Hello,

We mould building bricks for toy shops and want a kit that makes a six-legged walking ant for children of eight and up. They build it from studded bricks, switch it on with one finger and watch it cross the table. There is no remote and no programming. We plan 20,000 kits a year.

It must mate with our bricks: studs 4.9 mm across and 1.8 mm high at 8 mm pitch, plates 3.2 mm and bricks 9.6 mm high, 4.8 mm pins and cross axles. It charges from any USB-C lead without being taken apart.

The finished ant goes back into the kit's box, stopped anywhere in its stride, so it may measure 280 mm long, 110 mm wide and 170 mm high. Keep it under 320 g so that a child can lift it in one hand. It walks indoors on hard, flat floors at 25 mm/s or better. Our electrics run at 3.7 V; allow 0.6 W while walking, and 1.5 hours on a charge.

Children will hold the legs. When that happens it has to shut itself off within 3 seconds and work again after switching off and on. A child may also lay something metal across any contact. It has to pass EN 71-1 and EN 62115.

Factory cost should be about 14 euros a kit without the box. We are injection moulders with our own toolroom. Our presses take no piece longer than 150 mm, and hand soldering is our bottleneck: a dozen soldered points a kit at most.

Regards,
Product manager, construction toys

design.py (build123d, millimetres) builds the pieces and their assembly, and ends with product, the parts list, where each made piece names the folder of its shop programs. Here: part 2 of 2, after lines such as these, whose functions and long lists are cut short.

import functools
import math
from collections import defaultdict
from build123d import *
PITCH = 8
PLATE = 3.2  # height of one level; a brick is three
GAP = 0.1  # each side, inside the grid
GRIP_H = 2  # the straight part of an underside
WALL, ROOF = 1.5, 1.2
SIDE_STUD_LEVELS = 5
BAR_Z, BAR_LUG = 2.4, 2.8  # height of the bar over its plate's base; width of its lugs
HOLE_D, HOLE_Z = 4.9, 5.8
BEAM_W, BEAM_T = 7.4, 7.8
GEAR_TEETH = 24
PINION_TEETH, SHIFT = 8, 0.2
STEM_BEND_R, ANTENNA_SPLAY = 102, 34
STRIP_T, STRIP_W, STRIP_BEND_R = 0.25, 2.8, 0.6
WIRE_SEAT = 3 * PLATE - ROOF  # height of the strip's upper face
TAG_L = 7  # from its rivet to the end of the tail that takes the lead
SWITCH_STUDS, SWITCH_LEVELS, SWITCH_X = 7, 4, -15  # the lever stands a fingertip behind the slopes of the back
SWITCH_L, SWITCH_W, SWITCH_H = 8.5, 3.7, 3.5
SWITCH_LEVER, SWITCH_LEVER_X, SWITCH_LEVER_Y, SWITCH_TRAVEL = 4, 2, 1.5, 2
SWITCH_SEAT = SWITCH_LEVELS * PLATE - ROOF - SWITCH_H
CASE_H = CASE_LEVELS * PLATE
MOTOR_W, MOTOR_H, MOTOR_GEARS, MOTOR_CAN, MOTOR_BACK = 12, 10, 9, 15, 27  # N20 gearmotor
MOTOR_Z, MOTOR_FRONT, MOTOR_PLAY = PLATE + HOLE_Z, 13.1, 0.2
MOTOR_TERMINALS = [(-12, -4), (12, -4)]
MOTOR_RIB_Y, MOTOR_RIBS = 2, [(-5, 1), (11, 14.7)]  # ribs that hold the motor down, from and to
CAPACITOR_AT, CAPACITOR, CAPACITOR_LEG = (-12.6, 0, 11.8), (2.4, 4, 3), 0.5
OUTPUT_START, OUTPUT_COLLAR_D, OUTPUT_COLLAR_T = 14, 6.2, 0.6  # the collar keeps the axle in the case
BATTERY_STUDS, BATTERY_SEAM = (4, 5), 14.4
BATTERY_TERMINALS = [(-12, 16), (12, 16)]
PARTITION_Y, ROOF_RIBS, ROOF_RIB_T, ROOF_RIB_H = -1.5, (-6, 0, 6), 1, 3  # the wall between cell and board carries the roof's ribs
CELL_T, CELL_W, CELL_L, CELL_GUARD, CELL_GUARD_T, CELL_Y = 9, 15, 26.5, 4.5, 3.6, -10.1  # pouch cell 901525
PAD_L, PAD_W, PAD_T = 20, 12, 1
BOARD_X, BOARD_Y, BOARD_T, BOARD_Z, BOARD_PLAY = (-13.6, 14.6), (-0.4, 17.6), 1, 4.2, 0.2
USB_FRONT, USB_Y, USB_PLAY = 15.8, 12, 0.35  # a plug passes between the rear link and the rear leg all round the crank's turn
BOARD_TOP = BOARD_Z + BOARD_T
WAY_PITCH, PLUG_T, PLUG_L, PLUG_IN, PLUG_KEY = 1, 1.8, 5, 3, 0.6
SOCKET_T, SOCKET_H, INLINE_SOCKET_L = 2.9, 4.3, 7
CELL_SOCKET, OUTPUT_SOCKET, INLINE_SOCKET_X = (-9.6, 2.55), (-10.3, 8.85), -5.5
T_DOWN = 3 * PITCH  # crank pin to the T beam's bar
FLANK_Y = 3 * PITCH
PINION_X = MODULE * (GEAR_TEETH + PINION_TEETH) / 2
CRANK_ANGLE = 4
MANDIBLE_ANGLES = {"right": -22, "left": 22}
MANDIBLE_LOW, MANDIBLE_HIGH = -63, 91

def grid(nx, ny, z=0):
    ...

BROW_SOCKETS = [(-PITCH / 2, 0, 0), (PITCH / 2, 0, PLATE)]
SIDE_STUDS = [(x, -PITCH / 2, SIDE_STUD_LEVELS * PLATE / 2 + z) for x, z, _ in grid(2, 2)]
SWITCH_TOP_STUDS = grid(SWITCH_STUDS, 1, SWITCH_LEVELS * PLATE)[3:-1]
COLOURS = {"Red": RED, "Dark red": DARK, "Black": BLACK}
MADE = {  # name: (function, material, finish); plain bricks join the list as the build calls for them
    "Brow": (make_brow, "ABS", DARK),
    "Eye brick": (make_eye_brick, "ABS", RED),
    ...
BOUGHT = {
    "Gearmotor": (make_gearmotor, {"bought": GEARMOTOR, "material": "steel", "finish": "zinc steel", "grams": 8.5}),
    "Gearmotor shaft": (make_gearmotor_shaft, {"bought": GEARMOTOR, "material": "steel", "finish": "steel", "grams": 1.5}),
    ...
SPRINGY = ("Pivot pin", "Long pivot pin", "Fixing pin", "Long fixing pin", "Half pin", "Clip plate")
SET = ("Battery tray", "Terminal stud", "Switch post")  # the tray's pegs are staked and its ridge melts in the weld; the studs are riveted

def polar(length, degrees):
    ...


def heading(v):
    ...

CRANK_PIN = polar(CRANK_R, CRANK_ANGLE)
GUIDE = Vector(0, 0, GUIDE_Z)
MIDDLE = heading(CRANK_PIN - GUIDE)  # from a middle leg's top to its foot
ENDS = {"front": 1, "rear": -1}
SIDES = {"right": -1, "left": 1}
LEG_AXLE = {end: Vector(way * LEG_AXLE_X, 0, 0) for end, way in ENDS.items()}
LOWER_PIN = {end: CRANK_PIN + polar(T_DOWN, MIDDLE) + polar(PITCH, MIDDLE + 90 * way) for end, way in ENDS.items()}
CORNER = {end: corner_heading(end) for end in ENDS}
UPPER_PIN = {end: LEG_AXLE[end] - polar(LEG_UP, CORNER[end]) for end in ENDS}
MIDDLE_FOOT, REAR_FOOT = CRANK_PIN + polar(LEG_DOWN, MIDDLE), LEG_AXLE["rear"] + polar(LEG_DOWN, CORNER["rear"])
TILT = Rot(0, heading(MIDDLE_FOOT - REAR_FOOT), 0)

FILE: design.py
STAND = Pos(0, 0, BEAM_W / 2 - (TILT * Pos(MIDDLE_FOOT)).position.Z) * TILT


def point(at, place=Location()):
    """A point of the thorax's frame, or of a placed piece, in the product's frame."""
    return [round(v, 4) for v in (STAND * place * Pos(Vector(at))).position]


def direction(way, place=Location()):
    return [round(b - a, 4) for a, b in zip(point((0, 0, 0), place), point(Vector(way), place))]


def cell_place(x, y, level, turn=0):
    """On the thorax's grid: x and y in studs from the crank axle, level in plates from the axle bricks' base."""
    return Pos(x * PITCH, y * PITCH, level * PLATE - HOLE_Z) * Rot(0, 0, turn)


def flank_place(at, side, lane, degrees=0):
    """Outside a flank, z pointing outward. lane: 0.5 is the middle of the first beam's width."""
    return Plane(origin=at + Vector(0, side * (FLANK_Y + lane * PITCH), 0), x_dir=polar(1, degrees), z_dir=(0, side, 0)).location


# ======================================================================== The build

class Build:
    """Collects each copy's place and body, the joins, and the order in which the pieces go on."""

    def __init__(self):
        self.places, self.bodies, self.joins = defaultdict(list), defaultdict(list), []
        self.studs, self.sockets = {}, {}
        self.order = self.steps = []
        self.outer = []

    def copy(self, name, place, body="thorax", **joins):
        self.places[name].append(STAND * place)
        copy = f"{name}-{len(self.places[name])}"
        self.bodies[body].append(copy)
        self.joins += [[copy, other, kind] for kind, others in joins.items() for other in others]
        return copy

    def step(self, copies, place=Location(), way=1, travel=2 * PITCH):
        """The copies come in along the z of place, from the side that way gives."""
        self.steps.append({"put": copies, "from": direction((0, 0, way), place), "travel": travel} if self.steps else {"put": copies})

    def put(self, name, place, body="thorax", way=1, travel=2 * PITCH, **joins):
        copy = self.copy(name, place, body, **joins)
        self.step([copy], place, way, travel)
        return copy

    def clutch(self, copy, place, studs=(), sockets=()):
        """Joins the copy to all that its studs and sockets meet. True if it hangs under something."""
        met = {}
        for points, mine, theirs in ((sockets, self.sockets, self.studs), (studs, self.studs, self.sockets)):
            for at in points:
                key = tuple(round(v, 1) for v in (place * Pos(Vector(at))).position)
                mine[key] = copy
                if key in theirs:
                    met[theirs[key]] = mine is self.studs
        self.joins += [[copy, other, "press"] for other in met]
        return any(met.values())

    def press_on(self, name, place, studs, sockets, body="thorax"):
        copy = self.copy(name, place, body)
        self.step([copy], place, -1 if self.clutch(copy, place, studs, sockets) else 1)
        return copy

    def brick(self, name, place, body="thorax"):
        """A plain brick, plate or slope, by a name such as Dark red brick 2x4."""
        colour = next(c for c in COLOURS if name.startswith(c))
        *kind, size = name[len(colour):].split()
        MADE[name] = (globals()["_".join(["make", *kind, size])], "ABS", COLOURS[colour])
        ny, nx = map(int, size.split("x"))
        studs = grid(nx, ny, PLATE if kind[-1] in ("plate", "tile") else 3 * PLATE)
        return self.press_on(name, place, {"slope": studs[:ny], "tile": []}.get(kind[-1], studs), grid(nx, ny), body)

    def course(self, *rows):
        """Rows of (name, x, y, level, turn); a pair of y values gives one on each side."""
        return [self.brick(name, cell_place(x, y, *rest)) for name, x, ys, *rest in rows for y in (ys if isinstance(ys, tuple) else (ys,))]

    def begin(self):
        self.outer.append(self.steps)
        self.steps = []

    def end(self, group, place=Location(), way=1, travel=3 * PITCH):
        steps, self.steps = self.steps, self.outer.pop()
        self.steps.append({"group": group, "steps": steps})
        self.step(["@" + group], place, way, travel)


def both(y):
    return -y, y


def rivet_stud(b, name, place, shell, strip_or_tag):
    stud = b.put(name, place, stake=[strip_or_tag, shell])
    b.clutch(stud, place, [(0, 0, 0)])


def wire_block(b, n, x, y, level):
    place, studs = cell_place(x, y, level), grid(n, 1, 3 * PLATE)
    b.begin()
    shell = b.press_on(f"Wire shell 1x{n}", place, studs[1:-1], grid(n, 1))
    link = b.put(f"Wire strip 1x{n}", place * Pos(0, 0, WIRE_SEAT - STRIP_T), way=-1)
    for at in (studs[0], studs[-1]):
        rivet_stud(b, "Terminal stud", place * Pos(at), shell, link)
    b.end("wire block " + shell.split()[-1])


def switch_block(b, place):
    studs = grid(SWITCH_STUDS, 1, SWITCH_LEVELS * PLATE)
    b.begin()
    shell = b.press_on("Switch shell", place, SWITCH_TOP_STUDS, grid(SWITCH_STUDS, 1))
    b.begin()
    seat = place * Pos(SWITCH_X, 0, SWITCH_SEAT)
    switch = b.copy("Slide switch", seat)
    b.step([switch, b.copy("Switch lever", seat, "switch lever")])
    strips = [b.put(name, place * Pos(0, 0, SWITCH_SEAT - STRIP_T), way=-1, solder=[switch]) for name in ("Rear switch strip", "Front switch strip")]
    b.end("switch with strips", way=-1)
    for at, held in zip((studs[0], studs[-1]), strips):
        rivet_stud(b, "Switch post", place * Pos(at), shell, held)
    b.put("Switch keeper", place * Pos(SWITCH_X, 0, GRIP_H), way=-1, glue=[shell])  # solvent cement
    b.end("switch block")


def case_cover(b, name, place, nx, ny, terminals, tag_turns, **seam):
    lid = b.put(name, place, **seam)
    b.clutch(lid, place, [at for at in grid(nx, ny, CASE_H) if at[:2] not in terminals])
    for (x, y), turn in zip(terminals, tag_turns):
        tag = b.put("Terminal tag", place * Pos(x, y, CASE_H - ROOF - STRIP_T) * Rot(0, 0, turn), way=-1)
        rivet_stud(b, "Terminal stud", place * Pos(x, y, CASE_H), lid, tag)
    return lid


def battery_block(b, place):
    b.begin()
    lower = b.press_on("Battery tray", place, [], grid(*BATTERY_STUDS))
    b.begin()
    board = b.put("Charger board", place * Pos(0, 0, BOARD_Z), stake=[lower])
    b.put("USB socket", place * Pos(USB_FRONT, USB_Y, BOARD_TOP), solder=[board])
    seats = [place * Pos(*at, BOARD_TOP) for at in (CELL_SOCKET, OUTPUT_SOCKET)]
    sockets = [b.put(name, seat, solder=[board]) for name, seat in zip(("Cell socket", "Output socket"), seats)]
    b.end("charger")
    bay = place * Pos(0, CELL_Y, PLATE) * Rot(0, 0, 180)
    pad = b.put("Cell pad", bay * Pos(-CELL_GUARD / 2, 0, 0), glue=[lower])
    b.put("Cell", bay * Pos(0, 0, PAD_T), glue=[pad])
    for name, seat, socket in zip(("Cell plug", "Lead plug"), seats, sockets):
        b.put(name, seat * Pos(0, 0, SOCKET_H - PLUG_IN), press=[socket])
    b.begin()
    case_cover(b, "Battery cover", place, *BATTERY_STUDS, BATTERY_TERMINALS, (-90, -90), weld=[lower])
    b.end("battery top")
    b.end("battery block")


INLINE_SOCKET = (INLINE_SOCKET_X, MOTOR_RIB_Y + ROOF / 2 + 2 * WAY_PITCH + 0.02, CASE_H - ROOF - SOCKET_T / 2)


def motor_block(b, place, shaft_turn):
    b.begin()
    lower = b.press_on("Motor tray", place, [], grid(4, 2))
    b.begin()
    seat = place * Plane(origin=(MOTOR_FRONT, 0, MOTOR_Z), x_dir=(0, 1, 0), z_dir=(1, 0, 0)).location
    shaft, motor = b.copy("Gearmotor shaft", seat * Rot(0, 0, shaft_turn), "motor shaft"), b.copy("Gearmotor", seat)
    b.step([motor, shaft])
    b.step([b.copy("Motor capacitor", place * Pos(CAPACITOR_AT), solder=[motor])], seat, way=-1)
    output = b.put("Output axle", seat * Pos(0, 0, OUTPUT_START - MOTOR_FRONT) * Rot(0, 0, shaft_turn), "motor shaft", press=[shaft])
    b.end("motor with axle")
    b.begin()
    lid = case_cover(b, "Motor cover", place, 4, 2, MOTOR_TERMINALS, (0, 180), glue=[lower])
    b.begin()
    pocket = place * Plane(origin=INLINE_SOCKET, x_dir=(0, 1, 0), z_dir=(1, 0, 0)).location
    socket = b.put("Inline socket", pocket, glue=[lid])
    b.put("Lead plug", pocket * Pos(0, 0, INLINE_SOCKET_L - PLUG_IN), press=[socket])
    b.end("motor plug", way=-1)
    b.end("motor top")
    b.end("motor block")
    return output


BATTERY_AT, MOTOR_AT, SWITCH_AT = cell_place(-3.5, 0, -4, 90), cell_place(PINION_X / PITCH, 0, -1, 90), cell_place(-0.5, 1.5, 8)
BAR_PLATE_AT = cell_place(10.5, 0, 5, 90)
MANDIBLE_BAR = (BAR_PLATE_AT * Pos(0, -PITCH, BAR_Z)).position
GEAR_ANGLE = CRANK_ANGLE - 45
PINION_ANGLE = 180 / PINION_TEETH - GEAR_ANGLE * GEAR_TEETH / PINION_TEETH


def build_thorax(b):
    b.course(("Red plate 4x6", 0, 0, -7, 90), ("Red plate 6x6", 0, 0, -6), ("Red plate 6x6", -3, 0, -5), ("Red plate 6x6", 3, 0, -5))
    battery_block(b, BATTERY_AT)
    b.course(("Red brick 2x4", 2, 0, -4, 90), ("Red brick 2x4", 4, 0, -4, 90),  # under the motor and the neck
             ("Red brick 1x6", 1, both(2.5), -4), ("Red brick 1x2", 5, both(2.5), -4), ("Red brick 1x4", -4, -2.5, -4),
             ("Red plate 1x6", 3, both(2.5), -1), ("Red plate 1x6", -3, -2.5, -1),
             ("Red brick 1x1", -2.5, 2.5, -4), ("Red plate 1x3", -1.5, 2.5, -1),  # the wall ends short of the charging socket and its lamps
             ("Red plate 2x8", 7, 0, -1), ("Red plate 1x2", 4, both(1.5), -1))
    b.begin()  # the left axle brick slides over the motor's output axle, and they go down together
    output = motor_block(b, MOTOR_AT, 180 - PINION_ANGLE)
    b.course(("Red holed brick 1x16", 0, 2.5, 0))
    b.steps[-1]["from"] = direction((0, 1, 0))
    b.end("motor with axle brick")
    b.course(("Red holed brick 1x16", 0, -2.5, 0),
             ("Red brick 2x4", 4, 0, 0, 90), ("Red brick 1x4", 5.5, 0, 0, 90),
             ("Red holed brick 1x4", 8, both(0.5), 0), ("Red slope 2x2", 11, 0, 0), ("Red plate 4x8", 7, 0, 3),
             ("Red plate 2x4", 4, 0, 4, 90), ("Red plate 1x4", 5.5, 0, 4, 90), ("Red plate 2x4", 5, 0, 5, 90),
             ("Red plate 2x2", -5, 0, 2), ("Red plate 2x4", -3, 0, 2, 90), ("Red plate 2x6", -6, 0, 3),  # the waist
             ("Red plate 1x2", -3, both(1.5), 3), ("Red plate 2x4", -3, 0, 4, 90))
    for y, n in zip(both(1.5), (4, 3)):
        wire_block(b, 2, -5, y, 2)
        wire_block(b, n, n / 2 - 6, y, 5)
        wire_block(b, 2, 3, y, 5)
    b.course(("Red brick 2x4", 1, 0, 5, 90), ("Red brick 2x2", 3, 0, 5))
    wire_block(b, 7, 0.5, -1.5, 8)
    switch_block(b, SWITCH_AT)
    b.course(("Red holed brick 1x8", 0, both(2.5), 3), ("Red brick 1x2", -5, both(2.5), 3), ("Red brick 1x2", 5, both(2.5), 3),
             ("Red plate 1x10", 0, both(2.5), 6), ("Red plate 1x3", -3.5, both(2.5), 7), ("Red brick 1x4", 0, both(2.5), 7))
    mounts = {}
    for name, side in SIDES.items():
        b.begin()
        mounts[name], _ = b.course(("Red holed brick 1x4", 0, 3.5 * side, 7), ("Red plate 2x4", 0, 3 * side, 10))
        b.end(f"{name} guide mount")
    b.course(("Red slope 2x2", 5, both(1), 6), ("Red plate 2x2", 3, 0, 8), ("Red slope 2x3", 3.5, 0, 9),
             ("Red brick 2x3", 0.5, 0, 8), ("Red plate 2x3", 0.5, 0, 11), ("Red plate 1x3", 0.5, -1.5, 11),
             ("Red plate 2x6", 0, 0, 12, 90), ("Red plate 1x6", 1.5, 0, 12, 90), ("Red slope 2x3", 0.5, both(2), 13))
    return output, mounts


def build_head(b):
    b.course(("Dark red brick 1x4", 7.5, 0, 4, 90), ("Dark red plate 1x4", 7.5, 0, 7, 90), ("Red plate 1x4", 10.5, 0, 4, 90))
    b.press_on("Bar plate", BAR_PLATE_AT, grid(4, 1, PLATE), grid(4, 1))
    b.course(("Red plate 1x4", 10.5, 0, 6, 90), ("Red plate 1x4", 10.5, 0, 7, 90))
    for name, side in SIDES.items():
        place, height = cell_place(9, 1.5 * side, 4, 90 + 90 * side), SIDE_STUD_LEVELS * PLATE
        b.press_on("Eye brick", place, grid(2, 1, height) + SIDE_STUDS, grid(2, 1))
        b.press_on("Eye", place * Pos(0, -PITCH / 2, height / 2) * Rot(90, 0, 0), [], grid(2, 2))
        b.press_on("Brow", cell_place(8, 1.5 * side, 8), [], BROW_SOCKETS)
        b.press_on("Antenna", cell_place(9.5, 0.5 * side, 4, side * ANTENNA_SPLAY), [], [(0, 0, 0)])
        body = f"{name} mandible"
        root = flank_place(MANDIBLE_BAR, side, -FLANK_Y / PITCH, MANDIBLE_ANGLES[name]) * Pos(0, 0, GAP)
        b.begin()
        for piece, along, level, turn in (("Black plate 1x3", 2, 0, 0), ("Black slope 1x2", 2.5, 1, 0), ("Red brick 1x1", 1, 1, 0)):
            b.brick(piece, root * Pos(along * PITCH, 0, level * PLATE) * Rot(0, 0, turn), body)
        b.press_on("Clip plate", root * Pos(1.5 * PITCH, 0, 4 * PLATE), grid(2, 1, PLATE), grid(2, 1), body)
        b.brick("Red plate 1x1", root * Pos(PITCH, 0, 5 * PLATE), body)
        b.end(body, root * Rot(0, 90, 0))


def build_abdomen(b):
    dark = "Dark red brick 2x4"
    b.begin()
    b.course((dark, -12, 0, -6), (dark, -13, 0, -3, 90), (dark, -11, 0, -3, 90), ("Red plate 1x2", -12, both(1.5), -4),
             (dark, -12, (-2, 0, 2), 0), ("Red plate 1x2", -12, both(2.5), -1), ("Red plate 1x2", -12, both(2.5), 3),
             (dark, -14, 0, 3, 90), (dark, -12, 0, 3, 90), (dark, -10, 0, 3, 90),
             (dark, -15, 0, 0, 90), ("Dark red brick 1x4", -14.5, 0, -3, 90),
             ("Red holed brick 1x4", -8, both(0.5), 0), ("Dark red brick 1x1", -9.5, both(1.5), 0),
             ("Red brick 2x4", -9, 0, -3, 90),
             ("Red plate 1x2", -12, both(1.5), 6), (dark, -12, 0, 6), ("Red plate 2x3", -11.5, 0, 9))
    b.end("abdomen", way=-1, travel=5 * PITCH)


def build_legs(b, output, mounts):
    def across(at, degrees):
        return flank_place(at, 1, -FLANK_Y / PITCH, degrees)

    crank = b.put("Crank axle", across(Vector(), GEAR_ANGLE), "crank", travel=9 * PITCH)
    axles = {end: b.put("Leg axle", across(LEG_AXLE[end], CORNER[end]), f"{end} legs", travel=11 * PITCH) for end in ENDS}
    b.put("Pinion", flank_place(Vector(PINION_X, 0, 0), 1, 0.5, PINION_ANGLE), "motor shaft", press=[output])
    for name, side in SIDES.items():
        def down(holes, lane):
            return flank_place(CRANK_PIN + polar(holes * PITCH, MIDDLE), side, lane, MIDDLE)

        gear = b.put("Crank gear", flank_place(Vector(), side, 0.5, GEAR_ANGLE), "crank", press=[crank])
        b.put("Pivot pin", down(0, 1), "crank", snap=[gear])

        body = f"{name} middle leg"
        b.begin()
        tee = b.put("T beam", down(T_DOWN / PITCH, 0.5), body)
        pins = [b.put("Fixing pin", down(T_DOWN / PITCH + k, 1), body, snap=[tee]) for k in (0, 2)]
        leg = b.put("Leg", down(1, 1.5), body, snap=pins)
        pins = [b.put("Half pin", down(holes, 2), body, snap=[leg]) for holes in (1, 4)]
        tile = b.brick("Dark red tile 1x6", down(3, 2), body)
        b.joins += [[tile, pin, "press"] for pin in pins]
        for end in ENDS:
            b.put("Long pivot pin", flank_place(LOWER_PIN[end], side, 1, MIDDLE), body, snap=[tee])
            b.put("Spacer", flank_place(LOWER_PIN[end], side, 1.5), body, travel=3 * PITCH)
        b.end(body, down(0, 1))

        pins = []
        for way in ENDS.values():
            at = GUIDE + Vector(way * PITCH, 0, 0)
            pins.append(b.put("Long fixing pin", flank_place(at, side, 1), snap=[mounts[name]]))
            b.put("Spacer", flank_place(at, side, 1.5), travel=3 * PITCH, press=pins[-1:])  # gripped only at its waist; mount and bar keep it captive
        b.put("Guide bar", flank_place(GUIDE, side, 2.5), snap=pins)

        for end in ENDS:
            body, turn = f"{end} legs", CORNER[end]
            below = LEG_AXLE[end] + polar(PITCH, turn)
            lever = b.put("Leg lever", flank_place(LEG_AXLE[end], side, 0.5, turn), body, travel=3 * PITCH, press=[axles[end]])
            pin = b.put("Pivot pin", flank_place(below, side, 1, turn), body, snap=[lever])
            leg = b.put("Leg", flank_place(below, side, 1.5, turn), body, snap=[pin])
            b.put("Pivot pin", flank_place(UPPER_PIN[end], side, 2, turn), body, snap=[leg])
            b.put("Link", flank_place((LOWER_PIN[end] + UPPER_PIN[end]) / 2, side, 2.5, heading(UPPER_PIN[end] - LOWER_PIN[end])), f"{name} {end} link")


def build_ant():
    b = Build()
    output, mounts = build_thorax(b)
    build_head(b)
    build_abdomen(b)
    build_legs(b, output, mounts)
    return b


if __name__ == "__main__":
    ant = build_ant()
    shape = functools.cache(lambda make: make())

    def copies(name):
        return [place * shape((MADE.get(name) or BOUGHT[name])[0]) for place in ant.places[name]]

    assembly = Compound(children=[
        *copies("Antenna"),  # Antenna
        *copies("Bar plate"),  # Bar plate
        *copies("Battery cover"),  # Battery cover
        *copies("Battery tray"),  # Battery tray
        *copies("Black plate 1x3"),  # Black plate 1x3
        *copies("Black slope 1x2"),  # Black slope 1x2
        *copies("Brow"),  # Brow
        *copies("Cell"),  # Cell
        *copies("Cell pad"),  # Cell pad
        *copies("Cell plug"),  # Cell plug
        *copies("Cell socket"),  # Cell socket
        *copies("Charger board"),  # Charger board
        *copies("Clip plate"),  # Clip plate
        *copies("Crank axle"),  # Crank axle
        *copies("Crank gear"),  # Crank gear
        *copies("Dark red brick 1x1"),  # Dark red brick 1x1
        *copies("Dark red brick 1x4"),  # Dark red brick 1x4
        *copies("Dark red brick 2x4"),  # Dark red brick 2x4
        *copies("Dark red plate 1x4"),  # Dark red plate 1x4
        *copies("Dark red tile 1x6"),  # Dark red tile 1x6
        *copies("Eye"),  # Eye
        *copies("Eye brick"),  # Eye brick
        *copies("Fixing pin"),  # Fixing pin
        *copies("Front switch strip"),  # Front switch strip
        *copies("Gearmotor"),  # Gearmotor
        *copies("Gearmotor shaft"),  # Gearmotor shaft
        *copies("Guide bar"),  # Guide bar
        *copies("Half pin"),  # Half pin
        *copies("Inline socket"),  # Inline socket
        *copies("Lead plug"),  # Lead plug
        *copies("Leg"),  # Leg
        *copies("Leg axle"),  # Leg axle
        *copies("Leg lever"),  # Leg lever
        *copies("Link"),  # Link
        *copies("Long fixing pin"),  # Long fixing pin
        *copies("Long pivot pin"),  # Long pivot pin
        *copies("Motor capacitor"),  # Motor capacitor
        *copies("Motor cover"),  # Motor cover
        *copies("Motor tray"),  # Motor tray
        *copies("Output axle"),  # Output axle
        *copies("Output socket"),  # Output socket
        *copies("Pinion"),  # Pinion
        *copies("Pivot pin"),  # Pivot pin
        *copies("Rear switch strip"),  # Rear switch strip
        *copies("Red brick 1x1"),  # Red brick 1x1
        *copies("Red brick 1x2"),  # Red brick 1x2
        *copies("Red brick 1x4"),  # Red brick 1x4
        *copies("Red brick 1x6"),  # Red brick 1x6
        *copies("Red brick 2x2"),  # Red brick 2x2
        *copies("Red brick 2x3"),  # Red brick 2x3
        *copies("Red brick 2x4"),  # Red brick 2x4
        *copies("Red holed brick 1x4"),  # Red holed brick 1x4
        *copies("Red holed brick 1x8"),  # Red holed brick 1x8
        *copies("Red holed brick 1x16"),  # Red holed brick 1x16
        *copies("Red plate 1x1"),  # Red plate 1x1
        *copies("Red plate 1x2"),  # Red plate 1x2
        *copies("Red plate 1x3"),  # Red plate 1x3
        *copies("Red plate 1x4"),  # Red plate 1x4
        *copies("Red plate 1x6"),  # Red plate 1x6
        *copies("Red plate 1x10"),  # Red plate 1x10
        *copies("Red plate 2x2"),  # Red plate 2x2
        *copies("Red plate 2x3"),  # Red plate 2x3
        *copies("Red plate 2x4"),  # Red plate 2x4
        *copies("Red plate 2x6"),  # Red plate 2x6
        *copies("Red plate 2x8"),  # Red plate 2x8
        *copies("Red plate 4x6"),  # Red plate 4x6
        *copies("Red plate 4x8"),  # Red plate 4x8
        *copies("Red plate 6x6"),  # Red plate 6x6
        *copies("Red slope 2x2"),  # Red slope 2x2
        *copies("Red slope 2x3"),  # Red slope 2x3
        *copies("Slide switch"),  # Slide switch
        *copies("Spacer"),  # Spacer
        *copies("Switch keeper"),  # Switch keeper
        *copies("Switch lever"),  # Switch lever
        *copies("Switch post"),  # Switch post
        *copies("Switch shell"),  # Switch shell
        *copies("T beam"),  # T beam
        *copies("Terminal stud"),  # Terminal stud
        *copies("Terminal tag"),  # Terminal tag
        *copies("USB socket"),  # USB socket
        *copies("Wire shell 1x2"),  # Wire shell 1x2
        *copies("Wire shell 1x3"),  # Wire shell 1x3
        *copies("Wire shell 1x4"),  # Wire shell 1x4
        *copies("Wire shell 1x7"),  # Wire shell 1x7
        *copies("Wire strip 1x2"),  # Wire strip 1x2
        *copies("Wire strip 1x3"),  # Wire strip 1x3
        *copies("Wire strip 1x4"),  # Wire strip 1x4
        *copies("Wire strip 1x7"),  # Wire strip 1x7
    ])

    def hinge(name, on, moves, at, y=0, **more):
        return {"name": name, "type": "hinge", "on": on, "moves": moves, "at": point(at + Vector(0, y, 0)), "axis": [0, 1, 0], **more}

    def lane(side, n):
        return side * (FLANK_Y + n * PITCH)

    def lead(finish, place, *through):
        return {"d": 0.8, "finish": finish, "through": [["thorax", point(at, place), direction(way, place)] for at, way in through]}

    UP, DOWN, ALONG, BACK, ACROSS, AWAY, BEND = (0, 0, 1), (0, 0, -1), (1, 0, 0), (-1, 0, 0), (0, 1, 0), (0, -1, 0), 2.5
    PLUG_TOP, TAG_Z = BOARD_TOP + SOCKET_H - PLUG_IN + PLUG_L, CASE_H - ROOF - STRIP_T - 0.4
    TAB_X, TAB_TOP, LOW_LANE = MOTOR_FRONT - MOTOR_BACK + 0.7, MOTOR_Z + 0.9, MOTOR_Z + MOTOR_H / 2 + 0.7

    def cell_lead(finish, way):
        """From the cell's protection board over the partition, down into its plug."""
        x, y, high = CELL_SOCKET[0] + way * WAY_PITCH, CELL_SOCKET[1], CASE_H - ROOF - ROOF_RIB_H / 2
        return lead(finish, BATTERY_AT, ((x - 1, CELL_Y, PLATE + PAD_T + (CELL_T + CELL_GUARD_T) / 2), UP), ((x - 1, CELL_Y, high - BEND), UP),
                    ((x - 1, CELL_Y + BEND, high), ACROSS), ((x, y - BEND, high), ACROSS), ((x, y, high - BEND), DOWN), ((x, y, PLUG_TOP), DOWN))

    def output_leads():
        """From the plug on the board, under the roof's ribs, to the two tags."""
        (x, y), low, tail = OUTPUT_SOCKET, PLUG_TOP + BEND, BATTERY_TERMINALS[0][1] - TAG_L + 1.5
        plus, minus = x + WAY_PITCH / 2, x - WAY_PITCH / 2
        return [lead("red pvc", BATTERY_AT, ((plus, y, PLUG_TOP), UP), ((plus + BEND, y, low), ALONG), ((0, 4, low), ALONG), ((8, 2, low), ALONG),
                     ((12, 6, low + 2), (0, 2, 1)), ((12, tail, TAG_Z), ACROSS)),
                lead("black pvc", BATTERY_AT, ((minus, y, PLUG_TOP), UP), ((minus, y + BEND, low), ACROSS), ((-7, 15.5, low), ALONG), ((-1, 15.5, low), ALONG),
                     ((1.5, 13, low), AWAY), ((-1, tail, low), BACK), ((-6, tail, low), BACK), ((-12, tail, TAG_Z), BACK))]

    def motor_leads():
        """From the motor's tabs forward over its can and round into the plug, and from the socket to the two tags."""
        rear, y, z = INLINE_SOCKET
        plug, near, far, side = rear + INLINE_SOCKET_L - PLUG_IN + PLUG_L, y - WAY_PITCH / 2, y + WAY_PITCH / 2, MOTOR_TERMINALS[0][1]
        return [lead("red pvc", MOTOR_AT, ((TAB_X, side, TAB_TOP), UP), ((TAB_X, side, LOW_LANE - BEND), UP), ((TAB_X + BEND, side, LOW_LANE), ALONG),
                     ((plug, side, LOW_LANE), ALONG), ((plug + 5, 0.5, 15.5), ACROSS), ((plug, far, z), BACK)),
                lead("black pvc", MOTOR_AT, ((TAB_X, -side, TAB_TOP), UP), ((TAB_X, -side, LOW_LANE - BEND), UP), ((TAB_X + BEND, -side, LOW_LANE), ALONG),
                     ((-7.5, 0.7, LOW_LANE), AWAY), ((-4, -2.6, LOW_LANE), ALONG), ((plug, -2.6, LOW_LANE), ALONG), ((plug + 3.6, 0.7, 15.5), ACROSS), ((plug, near, z), BACK)),
                lead("black pvc", MOTOR_AT, ((rear, near, z), BACK), ((rear - BEND, near - BEND, z), AWAY), ((rear - BEND, side, TAG_Z), AWAY)),
                lead("red pvc", MOTOR_AT, ((rear, far, z), BACK), ((rear - 4, 1, 16), AWAY), ((-5, side, 16), ALONG), ((6.5, side, TAG_Z), ALONG))]

    product = {
        "name": "Walking ant of building bricks",
        "yearly": 20000,
        "pieces": {
            **{name: {"folder": make.__name__[5:], "material": material, "finish": finish,
                      **({"flexible": True} if name in SPRINGY else {}), **({"set": True} if name in SET else {})}
               for name, (make, material, finish) in MADE.items()},
            **{name: entry for name, (_, entry) in BOUGHT.items()},
        },
        "bodies": dict(ant.bodies),
        # The weld is ultrasonic. Glue is solvent cement at the motor case and the switch keeper, foam tape at the cell and hot melt at the in-line socket.
        "joins": ant.joins,
        "joints": [
            hinge("crank", "thorax", "crank", Vector()),
            hinge("motor shaft", "thorax", "motor shaft", Vector(PINION_X, 0, 0), MOTOR_FRONT),
            *[hinge(f"{end} legs", "thorax", f"{end} legs", LEG_AXLE[end]) for end in ENDS],
            *[hinge(f"{name} crank pin", "crank", f"{name} middle leg", CRANK_PIN, lane(side, 1.5)) for name, side in SIDES.items()],
            *[hinge(f"{name} {end} link", f"{name} middle leg", f"{name} {end} link", LOWER_PIN[end], lane(side, 2.5)) for name, side in SIDES.items() for end in ENDS],
            *[hinge(f"{name} mandible", "thorax", f"{name} mandible", MANDIBLE_BAR, side * 4.5 * PLATE, holds_by=[f"Clip plate-{k}", "Bar plate-1"],
                    range=[MANDIBLE_ANGLES[name] - MANDIBLE_HIGH, MANDIBLE_ANGLES[name] - MANDIBLE_LOW]) for k, (name, side) in enumerate(SIDES.items(), 1)],
            {"name": "switch", "type": "slide", "on": "thorax", "moves": "switch lever", "at": point((SWITCH_X, 0, SWITCH_SEAT + SWITCH_H), SWITCH_AT),
             "axis": direction((1, 0, 0)), "range": [0, SWITCH_TRAVEL]},
        ],
        "loops": [
            # A middle leg slides between two spacers with 0.6 of play a side; its slot runs on the middle line
            *[{"type": "slot", "between": [f"{name} middle leg", "thorax"], "at": point(GUIDE + Vector(0, lane(side, 1.5), 0)), "axis": [0, 1, 0],
               "along": direction(polar(1, MIDDLE))} for name, side in SIDES.items()],
            *[{"between": [f"{name} {end} link", f"{end} legs"], "at": point(UPPER_PIN[end] + Vector(0, lane(side, 2.5), 0)), "axis": [0, 1, 0]}
              for name, side in SIDES.items() for end in ENDS],
        ],
        "couples": [{"follows": "motor shaft", "drive": "crank", "ratio": -GEAR_TEETH / PINION_TEETH, "between": ["Pinion-1", "Crank gear-2"]}],

        # The gearmotor gives 0.02 N m steadily (0.15 A) and 0.044 at the battery's limit of 0.33 A, and runs free at 180 rpm; the pinion stage is 3 to 1 at 90%.
        # Lifting the body 9 mm onto its middle legs asks 0.02 N m of the crank. A turn carries the ant 41 mm, about 40 mm/s at best.
        "drives": [{"joint": "crank", "by": ["Gearmotor-1", "Gearmotor shaft-1"], "rated": 0.054, "peak": 0.12, "speed": 360, "brake": False}],
        "balances": True,
        # Rail 5 V, 0.15 A: USB-C socket to the charger and its two lamps. While either is lit, the output is held off.
        # Rail 3.7 V, 0.15 A walking: cell, its plug (plus, minus, thermistor), the board's electronic fuse, output plug, two tags, terminal studs.
        # The fuse limits starts, stalls and bridged studs to 0.33 A (0.4 at most; the switch bears 0.5), cuts off within 2 s, and resets when switched off.
        # Plus runs up the left side through a 1x2 and a 1x3 wire block, the switch block and a 1x2 wire block to the motor's left terminal stud;
        # minus returns on the right through a 1x2, the 1x7, a 1x4 and a 1x2 wire block. Two tags, a socket and a plug join the studs to the motor's tabs.
        # The capacitor across the tabs takes the motor's kick and brush noise, whichever way round the block is wired.
        # The slide switch cuts the one drive; there is no controller, brake, encoder or sensor.
        # Each lead is long enough to be plugged in with its case open, and folds away inside.
        "cables": [*[cell_lead(finish, way) for finish, way in (("red pvc", 1), ("black pvc", 0), ("white pvc", -1))], *output_leads(), *motor_leads()],
        "order": ant.order,
        "show": [
            {"move": {"switch": SWITCH_TRAVEL}, "seconds": 0.3},
            {"move": {"crank": 1440}, "seconds": 4, "steady": True},
            {"move": {"switch": 0}, "seconds": 0.3},
            {"move": {"right mandible": -60, "left mandible": 60}, "seconds": 0.7},
            {"move": {"right mandible": 0, "left mandible": 0}, "seconds": 0.7},
        ],
        "spec": {"grams": 280, "volts": 3.7, "watts": 0.6, "run_hours": 1.5},
    }
